**Kick-off memo: fixed three-phase vacuum circuit breaker, 10 kV, 630 A**

Our switchgear cubicles need a breaker that is bolted in place and worked from the front. We plan 1,000 a year.

**Electrical duty (IEC 62271-100, indoors, natural air)**
- 10 kV, 12 kV at most, 50 Hz, 630 A continuous
- Withstands 42 kV for a minute and 75 kV impulse
- Breaks 20 kA, makes 50 kA peak, carries 20 kA for 3 s
- At least 120 mm of air from the terminals to earth and between phases

**Operation**
- 10,000 close-open cycles
- Closes within 100 ms and opens within 60 ms of a command
- Ready to close again within 15 s
- Control supply 220 V AC or DC. Two 5 A current transformers must also be able to trip it directly.
- With the supply dead, one person can close and open it from the front within two minutes.
- The front shows open or closed and ready or not, and counts operations.

**What it fits (heights are from the mounting face)**
- Four M12 bolts, 524 mm across by 275 mm deep
- Busbars at 210 mm phase pitch, centred 237 and 512 mm up. Their joint faces lie 44 mm behind the rear bolts. Bars are fixed by one M18 or by four M10 on a 57 mm circle, and may pull each terminal backward with 500 N.
- Interlock rods 333 mm either side of centre. They turn a shaft through 25°, 484 mm up and 244 mm in front of the rear bolts. While a disconnector moves, this must open the breaker and keep it open.
- An M12 earth terminal

**Limits**
- 760 mm wide, 520 mm deep and 650 mm high, with busbar bolts fitted
- 120 kg
- On the bench, one phase must come off without dismantling the drive.

Choice of processes and suppliers is open.

## Design

## The lower busbar sets the layout

The lower terminal is centred at 237 mm. With a radius of 38 mm and 120 mm of air below it, earthed metal must end at 79 mm. I put the deck at 70 mm, which leaves 129 mm. Only a flat linkage fits under the poles, so the drive stands in a box in front of them. Terminals of 76 mm at 210 mm pitch leave 134 mm between phases.

## Choices weighed

| Question | Chosen | Alternative, and why it loses |
|---|---|---|
| Place of the drive | Box in front of the poles | Under the poles: the box is 432 mm high inside and a pole 508 mm, so 940 mm against 650 |
| Closing energy | Springs charged by a motor | Direct solenoid: 31 J in about 25 ms is 1.2 kW of mechanical output, and it needs the supply to close |
| Pole | Open epoxy tube round a removable interrupter | Interrupter cast in solid: no air reaches it, and a worn one scraps the pole |
| Holding closed | Prop latch, then a half shaft | Half shaft alone: 2,100 N × 0.15 × 6 mm is 1.9 N m of friction; a coil gives about 30 N × 25 mm = 0.75 N m |
| Frame | Folded and welded, then bored | Bolted plates: each joint adds error to a main shaft that runs through four plates |

## Eleven millimetres of gap, and the force behind it

The contacts part by 11 mm. The rods travel 3.5 mm further into disc springs, which press with 1,550 N at touch and 2,200 N closed. That force against a 50 kA peak is an estimate to be tested.

A rocker with an 80 mm arm lifts each rod. Closed, it carries 2,200 N × 80 mm plus about 26 N m from its opening spring, or 202 N m. Its link acts at 102 mm, so it pushes with about 2,000 N.

The link's leverage on the main shaft shrinks from 39 mm open to 15 mm closed, as the contact force rises. Three poles then ask for 3 × 2,000 N × 15.3 mm, about 90 N m.

## Energy for one closing

- Contact springs: 3 × 1,875 N × 3.5 mm = 20 J
- Opening springs: 3 × 345 N × 11.1 mm = 11 J
- Closing springs: two, on 33 mm cranks, from 200 to 725 N over 66 mm = 61 J

The surplus covers friction and moving mass. A spring at each end of the cam shaft shares the load between both bearings.

The motor gives 35 N m at 10 rpm. Through 13 and 29 teeth that is 78 N m at the cam shaft, against a peak demand of about 34. A ratchet lets the shaft overrun when it closes. Just past dead centre a fixed pin lifts the pawl, so motor and crank run free. A one-way clutch in one bearing stops the shaft from swinging back.

The hand crank drives the same chain through a 28:1 worm: 187/360 × 28 × 29/13 = 32 turns.

## Letting go of 2,100 N with a finger

Closed, 90 N m at a lever of 42.6 mm presses a roller against the trip latch with about 2,100 N. The push passes 5.5 mm beside the latch's shaft and tries to throw it out. The half shaft holds the latch's tail at a lever of 41 mm, so it bears only about 280 N. The open button, the three trip coils and the interlock all turn that shaft by up to 18°.

The cam carries the main shaft 1.5° past closed and dwells while the latch drops in, then a ramp lowers the roller onto it. An oil damper takes the end of the opening stroke.

## Carrying 630 A past a moving joint

The moving stem is 26 mm copper. A slit clamp joins it to a bought braid of 240 mm², at 2.6 A/mm². Cast aluminium brackets lead to copper terminals. Air enters by windows in the frame's nose, rises through the tubes and leaves under vented caps.

## Pieces and how they are made at 1,000 a year

| Family | Material | Process, and what it asks |
|---|---|---|
| Frame, plates | S235, 4 mm | Laser, fold, weld; bearing seats bored in line afterwards |
| Pole tubes, insulating rods | Cast epoxy | Pressure gelation round inserts; the tube's bore is cored from both ends |
| Pole brackets | A356 | Gravity die casting, 2° draft, 1 mm stock on joint faces |
| Terminals, clamps | Copper ETP | Turned or milled, silvered |
| Interrupter | Alumina, OFHC copper, copper-chromium, stainless | Fired, turned, sintered, formed; brazed in vacuum |
| Main and cam shafts | C45 hexagon bar | Sawn, ends turned; levers are broached, so no keys |
| Cam, latches, pawl, races | 16MnCr5 | Milled or turned, case-hardened; round bores and races ground |
| Pole levers, pole links, rockers | S355 | Laser, reamed |
| Fascia, flags, buttons | ABS V0 | Moulded, drafted |
| Seven plate posts per breaker | C10C | Cold-headed from one wire size |

Gear motor, chain, needle bearings, clutches, closing springs, disc springs, braid, switches, counter and rail terminals are bought.

## Threading shafts through a welded box

1. Weld, bore and coat the frame; press in the bearings.
2. Fit damper, rockers and levers. Push the main shaft through, then bolt up the hangers that stretch the opening springs.
3. Build each pole on the bench, where a vice on the clamp keeps tightening torque off the bellows. Bolt the poles on and pin the rods.
4. Fit the charging drive and the latch shafts. Thread the cam shaft through its wheels and hang the closing springs.
5. Add flags, switches, wiring, interlock and cover. Shims take up the frame's welding error.

## Verdict on each target

| Target | Verdict |
|---|---|
| 120 mm of air | Met: 129 to earth, 134 between phases |
| 42 kV, 75 kV | To be tested |
| 630 A in natural air | To be tested; about 20 W a pole if it reaches 50 microohms |
| Break 20 kA, make 50 kA peak | To be tested |
| 20 kA for 3 s | To be tested; the braid gains about 130 K on paper, but the rod's bush may melt, see below |
| 10,000 cycles; 100 and 60 ms | To be tested |
| Ready in 15 s | Met: (187° + one 30° ratchet tooth) / 27° per second = 8 s |
| Dead supply, two minutes | Met with a loose 8 mm hexagon crank: at most 38 turns, or 19 a minute, then the buttons |
| 220 V AC or DC, 5 A trips | Rectifiers and two current coils fitted; to be tested |
| Indicators and counter | Met once the flags are printed with open and closed, ready and not ready, as the model leaves them blank: a position flag, a charge flag and a five-figure counter behind windows in the fascia |
| Bolts, busbars, earth terminal | Met: feet at 524 × 275 mm; terminals 237 and 512 mm up at 210 mm pitch, their faces 44 mm behind the rear bolts; M12 earth boss |
| Interlock | **Missed**: it opens the breaker but doesn't surely keep it open, see below. Its levers do suit the rods: 333 mm either side, 484 mm up, 244 mm in front of the rear bolts, 25° of turn |
| 500 N on each terminal | To be tested: both on one pole put 500 × (167 + 442)/310 = 980 N on its M10 wall screw, which is light for the screw, but the epoxy round the inserts needs a pull test |
| Size | Met: 684 × 458 × 578 mm, against 760 × 520 × 650 |
| 120 kg | Estimated at 105; to be weighed |
| One phase off on the bench | Met with the cover off: five screws, and one pin with its clip |

**Short-time current.** A plain shelf in the lower bracket, 54 mm wide, would leave 183 mm² beside the rod's bush. At 20 kA that is 109 A/mm², which would heat the alloy by at least 550 K in 3 s if no heat escaped. So the shelf is 68 mm wide, with a rib on each side of the bush: 326 + 159 = 485 mm², 41 A/mm² and about 90 K. A braid of 200 mm², at 100 A/mm², would gain over 200 K; 240 mm² carry 83 A/mm² and gain about 130 K. Both sums start from room temperature. The bush is acetal, which melts at about 165 to 175 °C, and a shelf already at 85 °C from full load would get there. So the bush must change to a plastic that stands more heat, such as PEEK, or the shelf needs more section. The test must also show that the bush survives a shelf already warm from full load.

**Interlock.** It opens the breaker and stops it from latching, but doesn't block the closing latch. A close command would make the contacts touch and part again, and the moving disconnector could draw an arc in front of someone. Before release, the interlock shaft must also bar the close shaft, and cut off the closing coil, which would burn out against a barred shaft. Still to be worked out are a linkage past the terminal strip and its wires, which stand between the two shafts, and the switch for the coil. The model doesn't have either of these yet.

**Thin margins.** I estimate 67 to 81 N m on the backstop clutch when it catches the shaft, of its 90. The hand drive's clutch sees at least 15 N m of its 20.5. Both need endurance tests.

design.py (build123d, millimetres) builds the pieces and their assembly, and ends with product, the parts list, where each made piece names the folder of its shop programs. Its other words: bodies: what moves as one, the first standing still; joins: how the copies of a body hold; joints: a tree, each at 0 in the pose drawn; after: joints that move first; loops: pins that close a linkage; couples: gears, screws, belts and cables; followers: pushed along until they touch; springs: their two ends; order: each copy with the way it comes from, and how far; show: about six seconds of the product at work; stands: false if it is held, hung or bolted down; mounted: what a wall, door or bench holds; along: threaded on before the wire is fixed; slings: cloth or cord fast to two bodies; yearly: how many are made in a year; spec: the ratings, loads, sizes and flows of such a product; drives: what moves each axis; tools: tool points with their payload; harnesses: wires and cables with their ends, holds and runs, cut to length; fills: oil, gas, sand, potting or vacuum in a vessel, not drawn. Part 1 of 7:

FILE: design.py
"""Fixed three-pole vacuum circuit breaker, 10 kV, 630 A, 20 kA, with a motor-charged spring mechanism.

The poles stand on y = 0 with their terminals toward -y; the operator stands at +y. It is drawn open and discharged.
Every shaft lies along x: its place is a point (y, z), and angles about it count from +y toward +z.
"""
from math import acos, asin, atan2, ceil, cos, degrees, hypot, pi, radians, sin, tan

from build123d import *


UP = (Align.CENTER, Align.CENTER, Align.MIN)
DOWN = (Align.CENTER, Align.CENTER, Align.MAX)
CUT = Mode.SUBTRACT
ORIGIN = Vector(0, 0)


def polar(r, angle, centre=ORIGIN):
    return centre + Vector(r * cos(radians(angle)), r * sin(radians(angle)))


def heading(p, q):
    return degrees(atan2(q.Y - p.Y, q.X - p.X))


def swung(p, angle):
    return Vector(p).rotate(Axis.Z, angle)


def meet(p, r, q, s, side):
    """The joint that lies r from p and s from q, left (1) or right (-1) of the way from p to q."""
    d = (q - p).length
    return polar(r, heading(p, q) + side * degrees(acos((r * r + d * d - s * s) / (2 * r * d))), p)


# ---------------------------------------------------------------- frame
PITCH = 210
POLES = (-PITCH, 0, PITCH)
WIDTH = 588
SHEET, EDGE_BREAK = 4, 0.25  # SHEET is also the frame's inside bend radius
FLOOR, LIP, DECK, KNEE, TOP = 5, 23, 70, 226, 445  # heights of the outer faces
NOSE, SLOPE_FOOT, WALL, FRONT = -80, 96, 148, 308  # their places along y
SEAM = -36  # butt weld between frame back and floor
SLOPE = heading(Vector(SLOPE_FOOT, DECK), Vector(WALL, KNEE))
SIDE = 288  # outer faces of the side plates
INNER, OUTER = 46, 179  # faces of the four inner plates that look toward the middle
BAY = INNER + SHEET  # the trip bay runs from BAY to OUTER, the charging bay from -BAY to -OUTER
WINDOW, WINDOW_Z = (100, 20), 36
FEET = [(x, y) for x in (-262, 262) for y in (-60, 215)]  # the key reaches the outermost pole screws through two of them
FOOT_D, FOOT_L = 22, 18
MAIN_BOSS_D, CAM_BOSS_D, BACKSTOP_BOSS_D, WELD_PLAY = 52, 46, 50, 0.2
WELD_FLOAT = 1.5  # end float between or over two welded, coated lugs
EARTH_BOSS, EARTH_X, EARTH_UP = (30, 22), 262, 85  # on the slope behind a pole
EARTH = Vector(212, 398)  # the earth wire's screw in the worm plate
SIDE_BOSSES = [(-41, 56.5), (29, 56.5)]
LIFTING_HOLE, ACCESS_D, PLUG_HOLE = (176, 408), 36, 42
LOOM_HOLE, LOOM_ENTRY, LOOM_D, ENTRY_D = (186, 418), (99, 195), 25, 35  # harness holes in the inner plates and the top
LOOM_PLATES, TIE_MOUNT_H, RING_LUG_T = (-OUTER - SHEET, -BAY, INNER, OUTER), 5, 0.8
EARTH_LOCK = 5.3, 10, 0.6  # DIN 6798 A, pressed flat
COVER_SCREWS = [(-279, 17), (279, 17)]

# ---------------------------------------------------------------- cover
COVER_T, COVER_FLANGE = 1.5, 8.5
HOOK_X, HOOK_REACH, HOOK_LIP, HOOK_PLAY = (258, 280), 12.5, 7.5, 1.5  # the lips of its hooks drop into slots in the top
FASCIA, FASCIA_Z, FASCIA_DEEP, FASCIA_WALL = (374, 432), 225, 17.5, 3
FACE = FRONT + COVER_T + FASCIA_DEEP
FIELD, RIM_H, HEADLINE, PLATE_FIELD = (358, 416), 1, 177, (-93, -100)  # inside the raised rim; the edges of its two label fields
FASCIA_GROOVES, MIDDLE_STRIP, WINDOW_PLATES = (51, 90), 26, [(69, 91), (116, 156)]
FASCIA_RIBS, RIB_T, RIB_H = ((-140, -36, 36, 140), (-150, -40, 40, 175)), 1.4, 7
CRANK_WELL, CRANK_WELL_D = 23, 27
FASCIA_SCREWS = [(x, z) for x in (-176, 176) for z in (-190, 0, 190)]
FLAG_WINDOWS, FLAG_WINDOW = [(0, 361), (-111, 361)], (36, 26)
COUNTER_WINDOW = (0, 304)
BUTTON_X, BUTTON, BUTTON_WELL, BUTTON_CAP = 70, (38, 36), 17, 2.5

# ---------------------------------------------------------------- poles (heights above the deck)
TUBE_R, BORE_R, TUBE_H = 75.5, 67, 498
PAD_H, FOOT_H, FOOT_BEADS = 5, 37, 4
FLASH, GATE_D, GATE_Z = 0.3, 16, 26
FOOT_FRONT, FOOT_REAR = (72.5, -82, 12), (73, 82, 12)  # the foot's corners and their radii
SHEDS = [51 + 15 * k for k in range(5)]
SHED_R, SHED_SHIFT, SWELL_TOP = 69, 30, 180
TERMINALS = (167, 167 + 275)
FLAT_Y, FLAT_HALF, FLAT_TOP, TERMINAL_Y = 77, 43, 487, 104
TERMINAL_D, TERMINAL_L, TERMINAL_CIRCLE, TERMINAL_SINK = 76, 50, 57, 12
PAD_Y, PAD_T = TERMINAL_Y - TERMINAL_L, 16  # the brackets' joint faces
LUG_Z, SPINE_Y, SPINE_TOP = 310, 78, 493
FOOT_SCREWS = [(x, y) for x in (-52, 52) for y in (-60, 62)]
COLUMNS = [(x, y) for x in (-48, 48) for y in (-28, 28)]  # ribs in the bore that carry both brackets
COLUMN_Z = (205, 420)
LOWER_FLANGE, UPPER_FLANGE, PAD_HALF, FORK_HALF, CAST_DRAFT, CAST_RADIUS = 8, 12, 34, 32, 2, 2
FLANGE_HOLE, FLANGE_SPOT = 8.4, 15
CAP_R, CAP_H, CAP_T, CAP_LEDGE, CAP_SKIRT, CAP_PIP, CAP_EYE, CAP_BARB = 78, 10, 2, 1.5, 8, 13, (8, 5), 1.1
GAP, WIPE = 11, 3.5  # contact gap and overtravel
STROKE, ROD_OVERRUN = GAP + WIPE, 0.35  # the rods go that much further while the trip latch falls in
# The interrupter and all else inside the tube
STEM_D, STEM_Z, STEM_L, CONTACT_D, CONTACT_T = 26, 171, 137, 50, 10
KEYWAY_L, KEYWAY_W, KEYWAY_DEEP, GUIDE_L, GUIDE_FLANGE = 69, 5, 2, 20, 2.5
WELD_STUDS = [(-25, 0), (25, 0)]
FIXED_Z = STEM_Z + STEM_L + 2 * CONTACT_T + GAP
ENVELOPE_Z, ENVELOPE_L, ENVELOPE_D, ENVELOPE_BORE = 236, 144, 88, 77
END_CUP_H, END_CUP_T, END_CUP_HOLE = 22, 1.5, 32
BELLOWS_Z, BELLOWS_L = ENVELOPE_Z - END_CUP_H + END_CUP_T, 62
SHIELD_T, ARC_SHIELD_D, ARC_SHIELD_L, ARC_SHIELD_Z, END_SHIELD_AT = 1, 74, 72, 320, 22
SHIELD_RIB_Z, SHIELD_RIB_T, SHIELD_RIB_BORE, SHIELD_WAIST = 300, 6, 66, 65  # in the furnace the waist outgrows the rib by 0.53
SHELF_Z, SHELF_T, SHELF_SEAT, ROD_BUSH_D = 138, 10, -21, 35  # the lower bracket's floor
SHELF_HALF, SHELF_SEAT_HALF, SHELF_RIB_X, SHELF_RIB_H = 34, 25.5, 29, 14  # its width and ribs carry 20 kA past the bush
ROD_BUSH_BORE, ROD_BUSH_PLAY = 28, 0.35  # pressing in and plating take 0.1 of the play, warmth and damp 0.1
CLAMP_Z, CLAMP_H, CLAMP_T, CLAMP_NOSE, CLAMP_TAIL, CLAMP_SLIT, CLAMP_BOLT_Y = STEM_Z + 0.5, 20, 12, -31, 37, 3, -19.5  # CLAMP_T: its tail, under the braid
CLAMP_W, BRAID, BRAID_LAYERS, BRAID_SCREWS = 40, (46, 7), 4, [(-12, 29), (12, 29)]
FERRULE_Y, FERRULE_WALL, FERRULE_MOUTH, BRAID_LOOP_Y = (21, 39), 1, 4, 40  # along y: the pressed ends, and where the bend begins
FERRULE_T = BRAID[1] + 2 * FERRULE_WALL
CUP_Z, CUP_H, CUP_FLOOR, CUP_WELL, STACK_L, PISTON_T = 58, 60, 10, 7, 31, 6
SLEEVE_D, SLEEVE_PITCH, SLEEVE_SPIGOT, PLUNGER_D, PLUNGER_AF, PLUNGER_THREAD = 45, 1.5, 3, 20, 17, 22
PLUNGER_RELIEF = 9.4, 4  # DIN 76
PLUNGER_WASHER = 12.4, 27, 1.8  # NF E 25-511, pressed flat
ROD_Z, EYE_SLOT, EYE_R, EYE_HALF, EYE_PITCH = -14, 1.5, 12.5, 11, 1
INSERT_FACE, EYE_TOP, INSERT_TOP, INSERT_DEEP = 23, 41, 55, 25  # up from the rod's pin; the depth of the insert's hole

# ---------------------------------------------------------------- main shaft and linkage
MAIN, MAIN_AF, MAIN_END = Vector(172, 127), 24, 238
ROCKER, ROCKER_ARM, ROCKER_TAIL, TAIL_RISE = Vector(80, 38), 80, 102, 10
ROCKER_SWING = 2 * degrees(asin(STROKE / 2 / ROCKER_ARM))
ROD_PIN = polar(ROCKER_ARM, 180 + ROCKER_SWING / 2, ROCKER)
TAIL_PIN = polar(ROCKER_TAIL, TAIL_RISE, ROCKER)
LEVER, LINK = 40, 52
KNEE_PIN = meet(MAIN, LEVER, TAIL_PIN, LINK, 1)
OPEN = heading(MAIN, KNEE_PIN)
CLOSED = heading(MAIN, meet(MAIN, LEVER, polar(ROCKER_TAIL, TAIL_RISE - ROCKER_SWING, ROCKER), LINK, 1))
FORK, LEVER_T, LINK_T, PIN_D = 26, 5, 4, 10  # FORK: room between a pair of levers
CHEEK = FORK / 2 + LEVER_T
PLAY, STOCK_PLAY = 0.2, 0.7  # end float on pins and shafts; and in a stack of plates as rolled
RUN, RACE, TIGHT = 0.05, 0.005, 0.04  # a running fit and a needle race (h6), off the shaft; a press fit
LUG_T, PIVOT_D = 5, 12
SPRING_PIN, SPRING_EYE = Vector(142, 34), Vector(141, 151)  # where the opening springs hook in
HANGER_SCREWS = (119, 136)  # up the slope from its foot
BEARING_L, JOURNAL_L = 20, 26
END_SHIM = 1.5  # at the outer bosses of both shafts; packed from 0.5 to 2.5 to suit the welded frame
MAIN_SPAN = PITCH - CHEEK - PLAY - END_SHIM
MAIN_BEARINGS = (-MAIN_SPAN, -66, 46, MAIN_SPAN - BEARING_L)
LATCH_X, LATCH_ARM, LATCH_LEAD, ROLLER_D = 88, 45, 85, 18  # leads: angles ahead of the pole levers
DAMPER_ARM, DAMPER_LEAD, DAMPER_STROKE = 38, 232, 7
DRIVE_ARM, DRIVE_LEAD = 50, 70
SWITCH_ARM, SWITCH_LEAD = 42, 60
LATCH_PIN = polar(LATCH_ARM, OPEN + LATCH_LEAD, MAIN)
DAMPER_PIN = polar(DAMPER_ARM, OPEN + DAMPER_LEAD, MAIN)
DAMPER_Y, DAMPER_H = 136, DAMPER_PIN.Y - ROLLER_D / 2 - FLOOR - SHEET
DAMPER_SCREWS = [(LATCH_X + dx, DAMPER_Y) for dx in (-21.5, 21.5)]
DAMPER_D, DAMPER_FOOT_D, DAMPER_FOOT_T, DAMPER_SPIGOT = 30, 60, 5, 20
# The damper's top and inside
DAMPER_BORE, DAMPER_WELL, DAMPER_ROD_D, DAMPER_PITCH, DAMPER_FLOOR, DAMPER_COIL = 22, 16, 10, 1.5, 8, (14, 1.4)
DAMPER_COLLAR, RESERVOIR, ORIFICE_R = 13, 14, 8.6  # the collar stops the piston this far under the gland: 7 of oil, then air
DAMPER_HEAD_H, DAMPER_CAP_H, DAMPER_LID, GLAND_L, GLAND_COLLAR, DAMPER_PISTON, ORIFICE_D = 12, 17, 3, 16, 4, 6, 1.8
ROD_SEAL, O_RING, O_RING_GROOVE = (18, 5), (19, 2), (3, 2.7)  # outside and height; bore and cord; land and width
GLAND_Z = DAMPER_H - DAMPER_HEAD_H - DAMPER_LID
DAMPER_SPRING_L = GLAND_Z - GLAND_L - RESERVOIR - DAMPER_STROKE - DAMPER_PISTON - DAMPER_FLOOR
DRIVE_PIN = polar(DRIVE_ARM, OPEN + DRIVE_LEAD, MAIN)
SWITCH_PIN = polar(SWITCH_ARM, OPEN + SWITCH_LEAD, MAIN)

# ---------------------------------------------------------------- charging and closing
CAM, CAM_AF, CAM_ENDS = Vector(240, 268), 19, (-201, -28)
CAM_X, CAM_T, CAM_ROLLER_D = -106, 10, 24
CAM_START, CHARGE, CAM_TOP, CAM_REST, CAM_DROP = 180, 187, 306, 320, 343  # shaft angles: the flank begins, latched, full lift, the dwell ends, the ramp ends
CAM_EASE, CAM_ARCS = 0.45, 16  # the first harmonic's share in the lift; the arcs that make up the flank
OVERRUN = 1.5  # the cam turns the main shaft this far past closed, so that the trip latch falls in freely
LET_DOWN = 1.8  # and its ramp lets it back this far, which sets the roller gently on the latch
GUIDE, GUIDE_ARM, CAM_LINK, GUIDE_X, ARM_T = Vector(168, 240), 54, 88, -91, 6
CAM_ROLLER = meet(GUIDE, GUIDE_ARM, DRIVE_PIN, CAM_LINK, 1)
CAM_IDLE = 1.2  # the guide arm's angle from the base circle to the roller: when open, the damper bears the springs
CRANK, CRANK_T, CLOSING_X, ANCHOR = 33, 15, (-229, 0), Vector(270, 22)
CAM_BEARINGS = (CAM_ENDS[0] + CRANK_T + PLAY + END_SHIM, CAM_ENDS[1] - CRANK_T - PLAY - END_SHIM - BEARING_L)
CRANK_ANGLE = heading(CAM, ANCHOR)
CRANK_PIN = polar(CRANK, CRANK_ANGLE, CAM)
NOTCH_W, NOTCH_Y, ANCHOR_FORK = 29, 296, 11
CLOSING_SPAN = (CRANK_PIN - ANCHOR).length
CLOSING_TURNS, CLOSING_PITCH, CLOSING_FOOT = 23.5, 8, 9.5  # the closing springs as fitted; their coils begin this far above the anchor pin
EYE_PLATE_W, EYE_PLATE_T, EYE_PLATE_RIM, CRANK_EYE_R, ANCHOR_EYE_R = 60, 4, 6, 19, 11
ANCHOR_TURNS, CRANK_TURNS, LOOSE_END, WIRE_HOLE = 2, 1.5, 0.25, 6.5  # turns of wire in the two eye plates, and beyond the last hole
EYE_BUSH, ANCHOR_BUSH = (12, 28, 8), (PIN_D, 14, ANCHOR_FORK - WELD_FLOAT)  # bore, outside and width
CLOSING_COIL, OPENING_COIL, PAWL_COIL, BUTTON_COIL, PUSH_COIL = (50, 6), (20, 3.5), (5, 0.5), (16, 0.9), (10, 1)  # springs: outside diameter and wire
CHAIN_X, CHAIN_PITCH, CHAIN_LINKS, CHAIN_ROLLER, CHAIN_CENTRES = -134, 12.7, 44, 8.51, 142.3  # 08B-1, with 3 of sag
CHAIN_SET = 2  # the charging drive slides this far each way
WHEEL_TEETH, PINION_TEETH, SPROCKET_T = 29, 13, 7.2
CHAIN_ANGLE = -81
OUTPUT, OUTPUT_D = polar(CHAIN_CENTRES, CHAIN_ANGLE, CAM), 16
WHEEL_R, PINION_R = (CHAIN_PITCH / 2 / sin(pi / n) for n in (WHEEL_TEETH, PINION_TEETH))
CHAIN_LEAN = degrees(asin((WHEEL_R - PINION_R) / CHAIN_CENTRES))
CHAIN_RUN = CHAIN_CENTRES * cos(radians(CHAIN_LEAN)) / CHAIN_PITCH  # pitches in a straight run
FINGER_X, FINGER_T, FINGER, FINGER_TIP, FINGER_ANGLE = -121, 3, 50, 8, -81
DISC_X, DISC_T, STUD_D, STOP_ROLLER_D = -157, 10, 8, 14
DISC_RECESS = 4.5  # the backstop's boss reaches into the disc
STOP_R, STOP_ANGLE = 35, 58
RATCHET_R, RATCHET_ROOT, RATCHET_TEETH, PAWL_TIP = 26, 20.5, 12, 45
PAWL, PAWL_EYE, PAWL_PEG, PAWL_EAR_T = polar(34, PAWL_TIP + 40), polar(46, PAWL_TIP + 32), polar(40.5, PAWL_TIP - 2), 2.5
PAWL_PEG_L, EAR_PEG_L = 18, 8  # they end so near the chain wheel that the pawl spring can't slip off
LIFTER, LIFTER_L = polar(53.5, -38), 39.5  # the pin that lifts the pawl out of the ratchet, from the cam shaft
PAWL_LIFT, LIFT_FROM = 9, 179  # the pawl's turn at full charge, and the shaft's angle at which it begins
MILLED_R, BROACHED_R = 1.6, 1  # inside corners of hardened catches and hexagons
GEARBOX_SCREWS = [(-22, 16), (22, 16), (0, -95)]  # from the output shaft
WORM_X, WORM_BOX_W, WORM_MODULE, WORM_TEETH, WORM_D, WORM_WHEEL_W, CLUTCH_D = -161, 35, 1.5, 28, 18, 16, 22
WHEEL_WASHER, WHEEL_HUB_D, CLUTCH_L = (30, 47, 1), 36, 26  # the wheel runs on the needles of its clutch
WORM_L, SOCKET_AF, SOCKET_L = 22, 8, 10
WORM_RISE = (WORM_MODULE * WORM_TEETH + WORM_D) / 2
WORM_BOX, WORM_BOX_SCREWS = (-32, 36, -36, 49), [(-24, -28), (27, -28), (28, 8)]
WORM_BEARING = 15, 28, 7  # 6902
BORE_CLIP = 29.4, 23.4, 1.2  # the circlip that takes the worm's thrust from that bearing: groove, inside, thickness
WORM_FRONT, WORM_CLIP_GAP = WORM_BOX[1] - 3.5, 0.8
WORM_SHOULDER = WORM_FRONT - WORM_BEARING[2]

# ---------------------------------------------------------------- latches, paddles and coils
CLOSE, TRIP, LATCH, SMALL_D = Vector(270, 204), Vector(255, 207), Vector(214, 187), 12
LATCH_SHAFT_D, LATCH_HUB_R = 16, 12.5  # between its journals the latch shaft bears 49 N m while the breaker is closed
THROW = 18  # turn of both release shafts
LATCH_FALL, LATCH_DROP = 14.5, 12  # the trip latch falls to its post when the breaker closes, and the load brings it back to the half shaft
SOLE_OFFSET, EAR = 5.5, (10.5, 40)  # the roller's push passes this far from the latch's shaft; the front and top of its ear
# The click on the latch's tail, placed as it stands when the breaker is closed
CLICK, CLICK_T, CLICK_BORE, CLICK_SEAT, CLICK_HEEL, CLICK_BACK, CLICK_FOLD = Vector(247, 190), 4.5, 7, 6, Vector(-14, 4), -2, 12
CLICK_COIL, CLICK_POCKET, CLICK_POCKET_L = (2.8, 0.4), Vector(-6, 8), 7
SHAFT_FLAT, PADDLE_T, PADDLE_W, PADDLE_END, TAB_DROP, TAB_RISE, TAB_W, CLOSE_PADDLE_TOP = 4, 2, 16, 8, 13, 28, 6, 37
PADDLE_FACE = SHAFT_FLAT + PADDLE_T
TRIP_BOLT_X, TRIP_STOP = 71.5, Vector(67, 267, 239)  # the bolt that the button strikes; where the stop screw leaves its bracket
STOP_T, STOP_BRACKET_Z, STOP_BRACKET_SCREWS = 3, (215, 246), [(281, 220), (281, 232)]
BUSH_FLANGE, SHORT_BUSH, LONG_BUSH, SHAFT_END, POST_D, POST_L, TRIP_POST_L = 3, 8, 20, 6, 6, 46, 24
SHAFT_SHIM, SHELF_SHIM = 1, 1.5  # at the long bushes and beside the coil shelf; packed 1 thinner or thicker to suit the welded frame
BUSH_BOSS_D, BUSH_BOSS_FLANGE, BOSS_SCREWS = 25, (42, 3), [Vector(-17, 0), Vector(17, 0)]
FRONT_POST = Vector(PADDLE_FACE + POST_D / 2, 29)  # the stops, from their shaft
REAR_POST = swung((SHAFT_FLAT - POST_D / 2, 27), THROW)
BUFFER_D, BUFFER_L, BUFFER_RISE = 14, 10, 35  # the falling trip latch strikes it this far up its ear
BUFFER_FOOT, BUFFER_SHANK, BUFFER_TAP = (14, 14), 12, 16  # the stud that carries it, and the depth of its M6 hole
LATCH_STOP = LATCH + swung((EAR[0] + BUFFER_D / 2, BUFFER_RISE), -LATCH_FALL)
PADDLES = (BUTTON_X, 118, 155)  # the trip coil, then the two current coils
COILS = (72, 118, 155)
COIL, COIL_L, COIL_PIN, COIL_STROKE = (31, 34), 62, 24, 18.5
YOKE_T, CORE_D, CORE_PITCH, CORE_L, ARMATURE_D, COIL_ROD_D, COIL_TAIL = 3, 14, 1, 20, 12, 4, 30  # inside the coils
BOBBIN_D, BOBBIN_BORE, BOBBIN_WALL, WINDING_D, COIL_SPRING = 27, 12.3, 1, 26.5, (17, 0.7)
ARMATURE_BUSH_D, ARMATURE_FLANGE, SPRING_PILOT = 13.2, (18, 3), (15, 2)
SHIM = 3.05, 6, 0.2  # keeps the armature from sticking to the core
COIL_SCREWS = [(-7, -9), (7, -9), (0, -27)]  # across the coil and from its head
COIL_SPARE_HOLES = [(-7, -47), (7, -47)]
STRIKER_SEAT, STRIKER_END, STRIKER_THREAD = 3, 11, 13
COIL_Y, COIL_Z, SHELF_SHEET = 280, 157, 3
CLOSING_COIL_AT = Vector(239, 175)
COIL_SHELF_SCREWS = [(254, 128), (254, 148)]
HALF_SHAFT_EDGE, TAIL_REACH = 261, 43.4
STOP_CHARGED = polar(STOP_R, STOP_ANGLE + CHARGE, CAM)
STRUT, STRUT_X, STRUT_T = Vector(170, 268), -75, 4  # the strut that bars closing while the breaker is closed
RETURN_COIL, LATCH_COIL = (1.2, 7.5, 1.4), (2.5, 10.5, 7)  # torsion springs: wire, mean radius and pitch
RETURN_LEG, RETURN_ARM, RETURN_END_L = 29, 15, 7.5
SPRING_CLIP_X = -88  # a clip on the close shaft keeps its return spring on post and paddle

# ---------------------------------------------------------------- flags, switches, board
FLAGS, FLAG_SHAFT_D, FLAG_R = Vector(270, 364), 8, 48
FLAG_LEVER, FLAG_LINK, FLAG_TAKE_OFF, THIN_LINK_T, SMALL_PIN_D = 32, 138, 37, 3, 6
FLAG_FOOT = polar(FLAG_TAKE_OFF, heading(GUIDE, CAM_ROLLER), GUIDE)
FLAG_PIN = meet(FLAGS, FLAG_LEVER, FLAG_FOOT, FLAG_LINK, -1)
POSITION_FLAG_W, CHARGE_FLAG_L, FLAG_CORE_R, FLAG_TAIL, FLAG_TAIL_ANGLE, FLAG_FOOT_W = 48, 89, 3.7, 60, 246.5, 10
FLAG_HUB_R, FLAG_DRAFT, FLAG_ROOT_R, BLADE_SEAT, BLADE_RISE, BLADE_T, BLADE_SCREWS = 6.5, 0.55, 1.2, 11, 6.7, 1.5, (10, 32)
MICRO, MICRO_PRESS, MICRO_HOLES = Vector(243, 393.5), 2.2, [(-11.1, -5.15), (11.1, 5.15)]
COUNTER_PIVOT, COUNTER_PEG = Vector(307, 300), polar(38, -80)
COUNTER_Y, COUNTER_DEEP = 301, 20  # its back stands clear of the middle closing spring's sweep
COUNTER_SCREWS, COUNTER_FIXING = [(0, 282), (0, 318)], [(272, 296), (272, 310)]
AUX, AUX_CRANK, AUX_LINK = Vector(250, 317), 17, 186
AUX_PIN = meet(AUX, AUX_CRANK, SWITCH_PIN, AUX_LINK, -1)
AUX_SCREWS = [(-18, -22), (18, 22)]
AUX_SQUARE, JAW_ANGLE, JAW_HALF, JAW_SCREW, JAW_HOLE, JAW_SLIT = 6, 20, 8, 8, 3.2, 1.5  # the crank's slit hub is clamped on the switch's square
TRAY_AT, TRAY, TRAY_H = Vector(240, 317), (100, 190), 12
TRAY_SCREWS = [(28, 88), (-42, 2), (28, -87)]
BOARD, BOARD_T, BOARD_SCREWS = (90, 166), 1.6, [(x, y) for x in (-40, 40) for y in (-76, 76)]
HEADER_X, HEADER_PITCH = 28, 5.08  # three plugs of different lengths in one column; their nets from the top:
HEADERS = {"J1": ["READY", "READY", "FREE", "PUMP", "CLOSE_P", "CLOSE_L", "CLOSE_N", "CLOSE_M", "CLOSE_OUT", "CLOSE_OUT"],
           "J2": ["TRIP_P", "TRIP_L", "TRIP_N", "TRIP_M", "TRIP_OUT", "TRIP_OUT"],
           "J3": ["MOTOR_P", "MOTOR_L", "MOTOR_N", "MOTOR_M", "MOTOR_BACK", "MOTOR_BACK", "MOTOR_OUT", "MOTOR_OUT"]}

# ---------------------------------------------------------------- on top of the box
LOCK, LOCK_D, LOCK_END, LOCK_RISE, LOCK_THROW = Vector(184, 484), 10, 342, 30, 25
LOCK_T, LOCK_LEVER_W = 2.5, 18  # the flats on the shaft lie LOCK_T above its axis
LOCK_BRACKETS = [(-257, -1), (120, 1), (285, -1)]  # outer face, and the way the foot points
LOCK_FEET = [(15, -7.5), (15, 7.5)]
PUSH_ROD, PUSH_ROD_TOP, PUSH_GUIDE_Z, BLOCK = (69, 225), 534, 305, (16, 10, 24)
PUSH_GUIDE_SCREWS = [(219, 290), (231, 290)]
LOCK_LEVERS = (LOCK_LEVER_W / 2 - LOCK_END, LOCK_END - LOCK_LEVER_W / 2, PUSH_ROD[0])
NUT_TOP, NUT_PRESSED = (LOCK.Y + LOCK_T / cos(radians(a)) + (PUSH_ROD[1] - 5 - LOCK.X) * tan(radians(a)) for a in (LOCK_RISE, LOCK_RISE - LOCK_THROW))
PUSH = NUT_TOP - NUT_PRESSED
BLOCK_Z = 247
RAIL_X, RAIL_Y, RAIL_H, RAIL_SCREWS = (-282, 58), 228, 15, (-262, -112, 38)
WAYS, WAY, STRIP_X, END_CLAMP_W = 50, 6.4, -272, 8


# ================================================================ sketch helpers
def web(p, r, q, s):
    """A lever's outline: an eye of radius r at p, one of s at q, and the tangents between them."""
    p, q = Vector(p), Vector(q)
    way, spread = heading(p, q), degrees(acos((r - s) / (q - p).length))
    with BuildSketch(mode=Mode.PRIVATE) as outline:
        with BuildLine():
            ThreePointArc(polar(r, way + spread, p), polar(r, way + 180, p), polar(r, way - spread, p))
            Line(polar(r, way - spread, p), polar(s, way - spread, q))
            ThreePointArc(polar(s, way - spread, q), polar(s, way, q), polar(s, way + spread, q))
            Line(polar(s, way + spread, q), polar(r, way + spread, p))
        make_face()
    return outline.sketch


def shape(*corners):
    """A closed outline through corners (x, y) or (x, y, radius)."""
    points = [tuple(c)[:2] for c in corners]
    area = sum(a[0] * b[1] - b[0] * a[1] for a, b in zip(points, points[1:] + points[:1]))
    with BuildSketch(mode=Mode.PRIVATE) as outline:
        Polygon(*(points if area > 0 else points[::-1]), align=None)
        for x, y, radius in [c for c in map(tuple, corners) if len(c) == 3 and c[2]]:
            fillet(outline.vertices().sort_by_distance((x, y, 0))[0], radius)
    return outline.sketch


def oblong(x0, x1, y0, y1, radius=0):
    return shape((x0, y0, radius), (x1, y0, radius), (x1, y1, radius), (x0, y1, radius))


def beside(path, t):
    """The path moved t to its left, and which way it turns at each corner."""
    path = [Vector(p) for p in path]
    ways = [(q - p).normalized() for p, q in zip(path, path[1:])]
    pairs = list(zip(ways[:1] + ways, ways + ways[-1:]))
    return [p + swung(a + b, 90) * (t / (1 + a.dot(b))) for p, (a, b) in zip(path, pairs)], [round(a.cross(b).Z, 6) for a, b in pairs]


def touching(path, at, r):
    """Where a roller of radius r, whose middle follows the function path, touches a cam on its left (r < 0: right)."""
    return polar(r, heading(path(at - 0.01), path(at + 0.01)) + 90, path(at))


def folded(path, t, radius):
    """The section of bent sheet that lies left of the path."""
    other, turns = beside(path, t)
    near = [(*p, turn and radius + t * (turn > 0)) for p, turn in zip(path, turns)]
    far = [(p.X, p.Y, turn and radius + t * (turn < 0)) for p, turn in zip(other, turns)]
    return shape(*near, *far[::-1])


def lathe(*corners, mode=Mode.ADD):
    """Revolves the half section (r, z) about z."""
    revolve(Plane.XZ * shape(*corners), Axis.Z, mode=mode)


def stepped(*steps, start=0, bore=0, edge=0.3, lead_in=0):
    """Turns steps of (diameter, length) up z, with a chamfer at both ends, and one of lead_in at both mouths of the bore."""
    corners, z = [], start
    for d, length in steps:
        corners += [(d / 2, z), (d / 2, z + length)]
        z += length
    first, last, r = corners[0][0], corners[-1][0], bore / 2
    inside = [(r + lead_in, z), (r, z - lead_in), (r, start + lead_in), (r + lead_in, start)] if lead_in else [(r, z), (r, start)]
    lathe((first - edge, start), (first, start + edge), *corners[1:-1], (last, z - edge), (last - edge, z), *inside)


def holes(d, *places):
    """Round holes in the sketch at hand."""
    with Locations(*places):
        Circle(d / 2, mode=CUT)


def inside_corners(sketch):
    """The corners of the sketch at hand that have more metal than air round them."""
    face = sketch.sketch_local.face()
    return [v for v in sketch.vertices() if sum(face.is_inside(polar(0.1, a, Vector(v))) for a in range(5, 360, 10)) > 20]


def hex_hole(flats, angle=0, relief=0):
    """relief: the radius that rounds out its corners in a piece that is quenched."""
    hexagon = RegularPolygon((flats + RUN) / 2, 6, major_radius=False, rotation=angle, mode=CUT)
    if relief:
        holes(2 * relief, *[polar(hexagon.radius - 0.9 * relief, angle + 60 * k) for k in range(6)])


def facing(point, way):
    """A place whose z points the given way."""
    return Location(Plane(origin=point, z_dir=way))


def drill(d, depth, way, *mouths):
    """Holes in the part at hand, from each mouth along way."""
    with Locations(*[facing(mouth, way) for mouth in mouths]):
        Cylinder(d / 2, depth, align=UP, mode=CUT)


def cored(d, depth, way, *mouths):
    """Moulded pilot holes, which narrow from d with the draft of their pins."""
    with Locations(*[facing(mouth, way) for mouth in mouths]):
        Cone(d / 2, d / 2 - depth / 100, depth, align=UP, mode=CUT)


def block(x0, x1, y0, y1, z0, z1, radius=0, mode=Mode.ADD):
    extrude(Plane.XY.offset(z0) * oblong(x0, x1, y0, y1, radius), z1 - z0, dir=(0, 0, 1), mode=mode)


def blend(body, feature, radius, above=0):
    """Adds the feature to the part at hand, and rounds its root where that lies above this height."""
    before = body.part
    add(feature)
    fillet([edge for edge in new_edges(before, feature, combined=body.part) if edge.center().Z > above], radius)


def edges_broken(sheet, least=50):
    """The sheet piece with its cut edges broken: the outline, and the openings whose rim is at least so long."""
    faces, skin = sheet.faces(), sheet.faces().sort_by(SortBy.AREA)[-2:]
    meeting = {}
    for face in faces:
        for edge in face.edges():
            meeting.setdefault(edge, []).append(face)
    cut = []
    for face in skin:
        for edge in face.edges():
            other = next(f for f in meeting[edge] if f != face)
            if other.normal_at(edge @ 0.5).dot(face.normal_at(edge @ 0.5)) < 0.5:
                cut.append(edge)
            elif other not in skin:
                skin.append(other)
    short = [edge for face in skin for rim in face.inner_wires() if rim.length < least for edge in rim.edges()]
    return sheet.chamfer(EDGE_BREAK, None, [edge for edge in cut if edge not in short])


X, Y, Z = Vector(1, 0, 0), Vector(0, 1, 0), Vector(0, 0, 1)


def spot(x, point):
    return Vector(x, *tuple(point)[:2])


def across(x, point=ORIGIN, angle=0, way=1):
    """The place of a piece whose z lies along +x (or -x) through the point (y, z)."""
    return Location(Plane(origin=spot(x, point), x_dir=spot(0, polar(1, angle)), z_dir=X * way))


def on_slope(along, inward=0):
    return polar(along, SLOPE, Vector(SLOPE_FOOT, DECK)) + polar(inward, SLOPE - 90)


# ================================================================ standard parts
CAP_HEADS = {3: (5.5, 2.5), 4: (7, 3), 5: (8.5, 4), 6: (10, 5), 8: (13, 6), 10: (16, 8), 12: (18, 10), 18: (27, 14)}  # ISO 4762
BUTTON_HEADS = {4: (7.6, 2.2, 2.5)}  # ISO 7380
PAN_HEADS = {2.2: (4.2, 1.8), 2.9: (5.5, 2.4), 3: (5.6, 2.4), 3.5: (6.6, 2.9), 4: (8, 3.1), 5: (9.5, 3.7), 6: (12, 4.6)}  # ISO 7045, 7049
BOLT_HEADS = {6: 4, 12: 7.5}  # ISO 4017
NUTS = {3: (5.5, 2.4), 4: (7, 3.2), 6: (10, 5.2), 8: (13, 6.8), 12: (18, 6)}  # ISO 4032; M12 is a thin nut, ISO 8675
WASHERS = {4: (4.3, 9, 0.8), 5: (5.3, 10, 1), 6: (6.4, 12, 1.6), 8: (8.4, 16, 1.6), 10: (10.5, 20, 2), 12: (13, 24, 2.5), 18: (19, 34, 3)}  # ISO 7089
CLIPS = {6: (5, 11, 0.7), 8: (6, 12, 0.7), 10: (8, 16, 1), 12: (9, 18.5, 1.1)}  # DIN 6799 by shaft: groove, outside, thickness
LOCK_WASHERS = {4: (4.1, 7, 1.2), 5: (5.1, 8.8, 1.6), 6: (6.1, 9.9, 1.6), 8: (8.1, 12.7, 2), 10: (10.2, 16, 2.5), 12: (12.2, 18, 2.5), 18: (18.2, 27.2, 4.5)}  # DIN 7980, pressed flat
CONICAL_WASHERS = {6: (6.4, 14, 1.5), 8: (8.4, 18, 2)}  # DIN 6796, pressed flat
CIRCLIPS = {15: (14.3, 1, 2.2, 3.6, 1.7, 3.3), 35: (33, 1.5, 3.9, 5.6, 2.5, 5)}  # DIN 471 by shaft: groove, thickness, back, lugs, plier holes, gap
ROUND_NUT = 20, 36, 8  # DIN 1804


def make_cap_screw(d, length):
    head, key = CAP_HEADS[d]
    with BuildPart() as screw:
        stepped((d, length), (head, d), start=-length, edge=0.07 * d)
        with BuildSketch(Plane.XY.offset(d)):
            RegularPolygon(key / 2, 6, major_radius=False)
        extrude(amount=-0.55 * d, mode=CUT)
    return screw.part


def make_button_screw(d, length):
    head, high, key = BUTTON_HEADS[d]
    with BuildPart() as screw:
        stepped((d, length), start=-length, edge=0.07 * d)
        with BuildSketch(Plane.XZ):
            with BuildLine():
                Polyline((0.4 * d, high), (0, high), (0, -1), (d / 2, -1), (d / 2, 0), (head / 2, 0), (head / 2, 0.15 * high))
                RadiusArc((0.4 * d, high), (head / 2, 0.15 * high), 1.1 * d)
            make_face()
        revolve(axis=Axis.Z)
        with BuildSketch(Plane.XY.offset(high)):
            RegularPolygon(key / 2, 6, major_radius=False)
        extrude(amount=-0.6 * high, mode=CUT)
    return screw.part


def make_pan_screw(d, length, pointed=False):
    head, high = PAN_HEADS[d]
    tip = (0.1 * d, 0.8 * d) if pointed else (0.4 * d, 0.1 * d)
    with BuildPart() as screw:
        lathe((0, -length), (tip[0], -length), (d / 2, tip[1] - length), (d / 2, 0), (head / 2, 0), (head / 2, high, 0.55 * high), (0, high))
        with BuildSketch(Plane.XY.offset(high)):
            Rectangle(0.5 * head, 0.2 * d)
            Rectangle(0.2 * d, 0.5 * head)
        extrude(amount=-0.6 * high, mode=CUT)
    return screw.part


def make_nut(d):
    flats, high = NUTS[d]
    with BuildPart() as nut:
        with BuildSketch():
            RegularPolygon(flats / 2, 6, major_radius=False)
        extrude(amount=high)
        lathe((d / 2, 0), (flats / 2, 0), (0.6 * flats, 0.06 * flats), (0.6 * flats, high - 0.06 * flats), (flats / 2, high), (d / 2, high), mode=Mode.INTERSECT)
    return nut.part


def make_hex_bolt(d, length):
    flats, head = NUTS[d][0], BOLT_HEADS[d]
    with BuildPart() as bolt:
        with BuildSketch():
            RegularPolygon(flats / 2, 6, major_radius=False)
        extrude(amount=head)
        lathe((0, 0), (0.6 * flats, 0), (0.6 * flats, head - 0.06 * flats), (flats / 2, head), (0, head), mode=Mode.INTERSECT)
        lathe((0, -length), (0.4 * d, -length), (d / 2, 0.1 * d - length), (d / 2, 0), (0, 0))
    return bolt.part


def make_ring(bore, outside, length):
    with BuildPart() as ring:
        with BuildSketch():
            Circle(outside / 2)
            Circle(bore / 2, mode=CUT)
        extrude(amount=length)
    return ring.part


def make_washer(d):
    return make_ring(*WASHERS[d])


def make_coil_spring(outside, wire, length):
    return make_ring(outside - 2 * wire, outside, length)


def make_tension_spring(outside, wire, length):
    """The coils as a tube, and a full loop at each end; its length runs to the middle of the loops' wire."""
    loop = (outside - wire) / 2
    with BuildPart() as spring:
        with Locations((0, 0, 2 * loop)):
            add(make_coil_spring(outside, wire, length - 4 * loop))
        for tip, way in ((ORIGIN, Z), (Z * length, -Z)):
            first, last = (tip + (way + X * side) * loop for side in (-1, 1))
            with BuildLine() as hook:
                Line(first + way * (loop + wire), first)
                ThreePointArc(first, tip, last)
                Line(last, last + way * (loop + wire))
            with BuildSketch(Plane(hook.wire() @ 0, x_dir=-X, z_dir=Z)):
                Circle(0.49 * wire)
            sweep(path=hook.wire())
        Cylinder(outside, length, align=UP, mode=Mode.INTERSECT)
    return spring.part


def make_lock_washer(d):
    bore, outside, t = LOCK_WASHERS[d]
    with BuildPart() as washer:
        stepped((outside, t), bore=bore, edge=0.1 * t)
        with Locations(Location((outside / 2, 0, t / 2), (30, 0, 0))):
            Box(outside / 2, 0.2 * t, 2 * t, mode=CUT)
    return washer.part


def make_combination_screw(d, length, plain=False):
    """A socket screw with captive washers, which stand on z = 0."""
    with BuildPart() as screw:
        if plain:
            add(make_washer(d))
        with Locations((0, 0, WASHERS[d][2] if plain else 0)):
            add(make_lock_washer(d))
            with Locations((0, 0, LOCK_WASHERS[d][2])):
                add(make_cap_screw(d, length))
    return screw.part


def make_round_nut():
    d, outside, t = ROUND_NUT
    with BuildPart() as nut:
        stepped((outside, t), bore=d, edge=1)
        with PolarLocations(outside / 2, 4):
            Box(5, 6, t, align=UP, mode=CUT)
    return nut.part


def make_weld_stud():
    with BuildPart() as stud:  # ISO 13918 PT, M4 x 8
        stepped((5.5, 1), (3.5, 1), (4, 6), edge=0.2)
    return stud.part


def make_circlip(shaft):
    """Its gap looks toward -y."""
    groove, t, back, lug, hole, gap = CIRCLIPS[shaft]
    r, eye = groove / 2, gap / 2 + hole
    with BuildPart() as clip:
        with BuildSketch() as flat:
            with Locations((0, 0.2 * back)):
                Circle(r + 0.8 * back)  # off centre: the ring thins toward its lugs
            with Locations((-eye, -0.6 * r), (eye, -0.6 * r)):
                Rectangle(2 * hole, r + lug, align=(Align.CENTER, Align.MAX))
            Circle(r + lug, mode=Mode.INTERSECT)
            Circle(r, mode=CUT)
            Rectangle(gap, r + 2 * lug, align=(Align.CENTER, Align.MAX), mode=CUT)
            fillet(flat.vertices(), 0.15 * back)
            holes(hole, *[polar(r + lug - hole, side * degrees(asin(eye / (r + lug - hole))) - 90) for side in (-1, 1)])
        extrude(amount=t)
    return clip.part


def make_bore_circlip():
    groove, inside, t = BORE_CLIP
    with BuildPart() as clip:
        with BuildSketch():
            Circle(groove / 2)
            holes(inside, ORIGIN)
            add(shape(ORIGIN, polar(groove, -20), polar(groove, 20)), mode=CUT)
            holes(1.3, *[polar(inside / 2 + 1.2, side * 28) for side in (-1, 1)])
        extrude(amount=t)
    return clip.part


def circlip_seat(shaft):
    return CIRCLIPS[shaft][0], CIRCLIPS[shaft][1] + 0.1


def make_clip(shaft):
    groove, outside, t = CLIPS[shaft]
    with BuildPart() as clip:
        with BuildSketch():
            Circle(outside / 2)
            Circle(groove / 2, mode=CUT)
            add(oblong(0, outside, -0.42 * groove, 0.42 * groove), mode=CUT)
        extrude(amount=t)
    return clip.part


def clip_seat(shaft):
    """The step that takes an E-clip."""
    return CLIPS[shaft][0], CLIPS[shaft][2] + 0.05


def make_spring_pin(d, length):
    with BuildPart() as pin:
        stepped((d, length), start=-length / 2, bore=0.6 * d, edge=0.1 * d)
        block(0, d, -0.06 * d, 0.06 * d, -length / 2, length / 2, mode=CUT)
    return pin.part


HK3520_BORE = 35  # shaft diameter, inside the needles
HK3520_OD = 42  # outside diameter, once pressed in
HK3520_L = 20  # width
HK3520_NEEDLE = 2.5  # needle diameter
HK3520_N = 36  # needles
HK3520_WALL = 1.0  # cup wall


def make_hk3520_cup():
    with BuildPart() as cup:
        Cylinder(HK3520_OD / 2, HK3520_L)
        fillet(cup.edges().filter_by(GeomType.CIRCLE), 0.8 * HK3520_WALL)  # drawn and rolled over
        Cylinder(HK3520_OD / 2 - HK3520_WALL, HK3520_L - 2 * HK3520_WALL, mode=Mode.SUBTRACT)
        Cylinder(HK3520_BORE / 2 + 0.2 * HK3520_NEEDLE, HK3520_L, mode=Mode.SUBTRACT)  # the lips keep the cage in
    return Pos(0, 0, HK3520_L / 2) * cup.part

def make_hk3520_needles():
    middle, room = (HK3520_BORE + HK3520_NEEDLE) / 2, HK3520_L - 2 * HK3520_WALL
    with BuildPart() as needles:
        Cylinder(middle + 0.25 * HK3520_NEEDLE, room - 0.2)  # the cage
        Cylinder(middle - 0.2 * HK3520_NEEDLE, room, mode=Mode.SUBTRACT)
        with PolarLocations(middle, HK3520_N):
            Cylinder(HK3520_NEEDLE / 2 - 0.01, room - 0.4 * HK3520_NEEDLE - 0.6)
    return Pos(0, 0, HK3520_L / 2) * needles.part


HK3020_BORE = 30  # shaft diameter, inside the needles
HK3020_OD = 37  # outside diameter, once pressed in
HK3020_L = 20  # width
HK3020_NEEDLE = 2.5  # needle diameter
HK3020_N = 31  # needles
HK3020_WALL = 1.0  # cup wall


def make_hk3020_cup():
    with BuildPart() as cup:
        Cylinder(HK3020_OD / 2, HK3020_L)
        fillet(cup.edges().filter_by(GeomType.CIRCLE), 0.8 * HK3020_WALL)  # drawn and rolled over
        Cylinder(HK3020_OD / 2 - HK3020_WALL, HK3020_L - 2 * HK3020_WALL, mode=Mode.SUBTRACT)
        Cylinder(HK3020_BORE / 2 + 0.2 * HK3020_NEEDLE, HK3020_L, mode=Mode.SUBTRACT)  # the lips keep the cage in
    return Pos(0, 0, HK3020_L / 2) * cup.part


def make_hk3020_needles():
    middle, room = (HK3020_BORE + HK3020_NEEDLE) / 2, HK3020_L - 2 * HK3020_WALL
    with BuildPart() as needles:
        Cylinder(middle + 0.25 * HK3020_NEEDLE, room - 0.2)  # the cage
        Cylinder(middle - 0.2 * HK3020_NEEDLE, room, mode=Mode.SUBTRACT)
        with PolarLocations(middle, HK3020_N):
            Cylinder(HK3020_NEEDLE / 2 - 0.01, room - 0.4 * HK3020_NEEDLE - 0.6)
    return Pos(0, 0, HK3020_L / 2) * needles.part


HK1012_BORE = 10  # shaft diameter, inside the needles
HK1012_OD = 14  # outside diameter, once pressed in
HK1012_L = 12  # width
HK1012_NEEDLE = 1.5  # needle diameter
HK1012_N = 18  # needles
HK1012_WALL = 0.5  # cup wall


def make_hk1012_cup():
    with BuildPart() as cup:
        Cylinder(HK1012_OD / 2, HK1012_L)
        fillet(cup.edges().filter_by(GeomType.CIRCLE), 0.8 * HK1012_WALL)  # drawn and rolled over
        Cylinder(HK1012_OD / 2 - HK1012_WALL, HK1012_L - 2 * HK1012_WALL, mode=Mode.SUBTRACT)
        Cylinder(HK1012_BORE / 2 + 0.2 * HK1012_NEEDLE, HK1012_L, mode=Mode.SUBTRACT)  # the lips keep the cage in
    return Pos(0, 0, HK1012_L / 2) * cup.part


def make_hk1012_needles():
    middle, room = (HK1012_BORE + HK1012_NEEDLE) / 2, HK1012_L - 2 * HK1012_WALL
    with BuildPart() as needles:
        Cylinder(middle + 0.25 * HK1012_NEEDLE, room - 0.2)  # the cage
        Cylinder(middle - 0.2 * HK1012_NEEDLE, room, mode=Mode.SUBTRACT)
        with PolarLocations(middle, HK1012_N):
            Cylinder(HK1012_NEEDLE / 2 - 0.01, room - 0.4 * HK1012_NEEDLE - 0.6)
    return Pos(0, 0, HK1012_L / 2) * needles.part


# A roller clutch between two rows of needles, in a drawn cup; it holds 90 N m
HFL3030_BORE, HFL3030_OD, HFL3030_L, HFL3030_ROLLER, HFL3030_N, HFL3030_WALL = 30, 37, 30, 2.5, 22, 1


def make_backstop_cup():
    with BuildPart() as cup:
        Cylinder(HFL3030_OD / 2, HFL3030_L, align=UP)
        fillet(cup.edges().filter_by(GeomType.CIRCLE), 0.8 * HFL3030_WALL)
        drill(HFL3030_OD - 2 * HFL3030_WALL, HFL3030_L - 2 * HFL3030_WALL, Z, Z * HFL3030_WALL)
        drill(HFL3030_BORE + 0.4 * HFL3030_ROLLER, HFL3030_L, Z, ORIGIN)
    return cup.part


def make_backstop_needles():
    middle, room = (HFL3030_BORE + HFL3030_ROLLER) / 2, HFL3030_L - 2 * HFL3030_WALL
    with BuildPart() as needles, Locations(Z * HFL3030_L / 2):
        Cylinder(middle + 0.25 * HFL3030_ROLLER, room - 0.2)
        Cylinder(middle - 0.2 * HFL3030_ROLLER, room, mode=CUT)
        with PolarLocations(middle, HFL3030_N):
            Cylinder(HFL3030_ROLLER / 2 - 0.01, room - 0.4 * HFL3030_ROLLER - 0.6)
    return needles.part


MICROSWITCH_L = 27.8  # body length
MICROSWITCH_H = 15.9  # body height
MICROSWITCH_T = 10.3  # body thickness
MICROSWITCH_HOLE = 3.1  # mounting holes
MICROSWITCH_HX = 22.2  # holes' distance along the body
MICROSWITCH_HY = 10.3  # holes' distance across the body
MICROSWITCH_PLUNGER = 6.3  # plunger's place along the body, from its middle
MICROSWITCH_FREE = 10.75  # plunger's top above the body's middle, free
MICROSWITCH_TAB = 4.8  # width of the push-on terminals
MICROSWITCH_TAB_T = 0.5  # terminals' thickness
MICROSWITCH_TAB_L = 8  # terminals' length


def make_microswitch_body():
    mid = MICROSWITCH_T / 2
    with BuildPart() as body:
        with Locations((0, 0, mid)):
            Box(MICROSWITCH_L, MICROSWITCH_H, MICROSWITCH_T)
        fillet(body.edges().filter_by(Axis.Z), 1)
        with Locations(*[(s * MICROSWITCH_HX / 2, -s * MICROSWITCH_HY / 2, mid) for s in (-1, 1)]):
            Cylinder(MICROSWITCH_HOLE / 2, MICROSWITCH_T, mode=Mode.SUBTRACT)
        with Locations((0, 0, MICROSWITCH_T)):
            Box(14, 8, 0.5, mode=Mode.SUBTRACT)  # the sunk field for the ratings
        with Locations(Location((MICROSWITCH_PLUNGER, MICROSWITCH_H / 2, mid), (90, 0, 0))):
            Cylinder(1.7, 12, mode=Mode.SUBTRACT)
        with Locations((-9, -MICROSWITCH_H / 2 - MICROSWITCH_TAB_L / 2 + 0.5, mid)):
            Box(MICROSWITCH_TAB_T, MICROSWITCH_TAB_L + 1, MICROSWITCH_TAB)  # common
        with Locations(*[(MICROSWITCH_L / 2 + MICROSWITCH_TAB_L / 2 - 0.5, y, mid) for y in (4.5, -1.5)]):
            Box(MICROSWITCH_TAB_L + 1, MICROSWITCH_TAB_T, MICROSWITCH_TAB)  # normally closed, normally open
        with Locations(Location((-9, -MICROSWITCH_H / 2 - MICROSWITCH_TAB_L + 3, mid), (0, 90, 0))):
            Cylinder(0.8, 3, mode=Mode.SUBTRACT)
        with Locations(Location((MICROSWITCH_L / 2 + MICROSWITCH_TAB_L - 3, 1.5, mid), (90, 0, 0))):
            Cylinder(0.8, 9, mode=Mode.SUBTRACT)
    return body.part


def make_microswitch_plunger():
    with BuildPart() as plunger:
        with Locations(Location((MICROSWITCH_PLUNGER, MICROSWITCH_FREE, MICROSWITCH_T / 2), (90, 0, 0))):
            Cylinder(1.6, 6, align=(Align.CENTER, Align.CENTER, Align.MIN))
        fillet(plunger.edges().group_by(Axis.Y)[-1], 1)
    return plunger.part


def make_flanged_bush(bore, length, wall=BUSH_FLANGE):
    """The flange lies on z = 0, and is as thick as the wall."""
    with BuildPart() as bush:
        stepped((bore + 2 * wall, length - wall), (bore + 4 * wall, wall), start=wall - length, bore=bore)
    return bush.part


def make_hole_plug():
    r = PLUG_HOLE / 2
    with BuildPart() as plug:
        lathe((0, 2), (25, 2, 1.5), (25, 0), (r, 0), (r, -SHEET), (r + 0.5, -SHEET - 0.3), (r - 1, -13), (r - 1.8, -13), (r - 1.5, 0.5), (0, 0.5))
        with Locations((0, 0, -1)), PolarLocations(0, 3, angular_range=180):
            Box(50, 2, 13, align=DOWN, mode=CUT)
    return plug.part


def make_cable_bush(hole):
    r = hole / 2
    with BuildPart() as bush:
        lathe((r - 1.2, SHEET + 1.6, 0.8), (r + 2, SHEET + 1.6, 1), (r + 2, SHEET), (r, SHEET), (r, 0), (r + 0.5, -0.3), (r - 0.4, -5), (r - 1.2, -5))
        with Locations((0, 0, SHEET - 1)), PolarLocations(0, 2, angular_range=180):
            Box(2 * hole, 1.5, 10, align=DOWN, mode=CUT)
    return bush.part


def make_tie_mount():
    """The bundle lies over its bridge, along x."""
    with BuildPart() as mount:
        block(-10, 10, -10, 10, 0, 1.5, 2)
        block(-4.5, 4.5, -2, 2, 0, TIE_MOUNT_H)
        block(-2.5, 2.5, -2, 2, 1.5, TIE_MOUNT_H - 1.2, mode=CUT)
    return mount.part


# ================================================================ frame
FRAME_PATH = [(FRONT - COVER_T, TOP), (WALL, TOP), (WALL, KNEE), (SLOPE_FOOT, DECK), (NOSE, DECK), (NOSE, FLOOR), (SEAM, FLOOR)]


def folded_frame():
    """Top, back wall, slope, deck and nose in one folded sheet."""
    with BuildPart() as back:
        extrude(Plane.YZ * folded(FRAME_PATH, SHEET, SHEET), WIDTH / 2, both=True)
        with Locations(*[(x, NOSE, WINDOW_Z) for x in POLES]):
            Box(WINDOW[0], 2 * SHEET, WINDOW[1], mode=CUT)
        drill(100, SHEET, -Z, *[(x, 0, DECK) for x in POLES])  # for the rods
        drill(11, SHEET, -Z, *[(x + dx, y, DECK) for x in POLES for dx, y in FOOT_SCREWS])
        drill(11, SHEET, Y, *[(x, WALL, DECK + LUG_Z) for x in POLES])
        drill(9, SHEET + 2, spot(0, polar(1, SLOPE - 90)), *[spot(x, on_slope(s, -1)) for x in POLES for s in HANGER_SCREWS])
        drill(FOOT_D - 2, SHEET, Z, *[(x, y, FLOOR) for x, y in FEET if y < SEAM])
        drill(11, SHEET, Z, *[(x + dx, y, FLOOR) for x in POLES for dx, y in FOOT_SCREWS if y < SEAM and abs(x + dx) < PITCH])  # for the key
        drill(5, SHEET, -Z, *[(x + way * dx, LOCK.X + dy, TOP) for x, way in LOCK_BRACKETS for dx, dy in LOCK_FEET], *[(x, RAIL_Y, TOP) for x in RAIL_SCREWS])
        drill(6.2, SHEET, -Z, (*PUSH_ROD, TOP), (-204, 188, TOP))
        drill(ENTRY_D, SHEET, -Z, (*LOOM_ENTRY, TOP))
        with BuildSketch(Plane.XY.offset(TOP)):  # for the cover's hooks
            with Locations(*[(side * sum(HOOK_X) / 2, FRONT - HOOK_REACH + COVER_T + HOOK_PLAY - SHEET / 2) for side in (-1, 1)]):
                RectangleRounded(HOOK_X[1] - HOOK_X[0] + 4, SHEET, 1)
        extrude(amount=-SHEET, mode=CUT)
    return back.part


def make_frame_back():
    return edges_broken(folded_frame())


def folded_floor():
    with BuildPart() as floor:
        extrude(Plane.YZ * folded([(SEAM, FLOOR), (FRONT, FLOOR), (FRONT, LIP)], SHEET, SHEET), WIDTH / 2, both=True)
        for x in CLOSING_X:
            block(x - NOTCH_W / 2, x + NOTCH_W / 2, NOTCH_Y, FRONT, FLOOR, LIP, mode=CUT)
        drill(FOOT_D - 2, SHEET, Z, *[(x, y, FLOOR) for x, y in FEET if y > SEAM])
        drill(56, SHEET, Z, *[(x, 0, FLOOR) for x in POLES])  # to reach the rod pins
        drill(22, SHEET, Z, *[(x + dx, y, FLOOR) for x in POLES for dx, y in FOOT_SCREWS if y > SEAM])  # and the pole screws
        drill(6, SHEET, Z, *[(x, y, FLOOR) for x, y in DAMPER_SCREWS])
        drill(6, SHEET, -Y, *[(x, FRONT, z) for x, z in COVER_SCREWS])
    return floor.part


def make_floor():
    return edges_broken(folded_floor())


def plate_outline(to_nose):
    """The frame's inside, seen along x."""
    _, top, knee, heel, deck, sole, _ = [tuple(p)[:2] for p in beside(FRAME_PATH, SHEET)[0]]
    base = [(*heel, 2 * SHEET), (*deck, SHEET), (*sole, SHEET)] if to_nose else [heel, (heel[0], sole[1])]
    return shape((FRONT - SHEET, top[1]), (*top, SHEET), (*knee, 2 * SHEET), *base, (FRONT - SHEET, sole[1], SHEET))
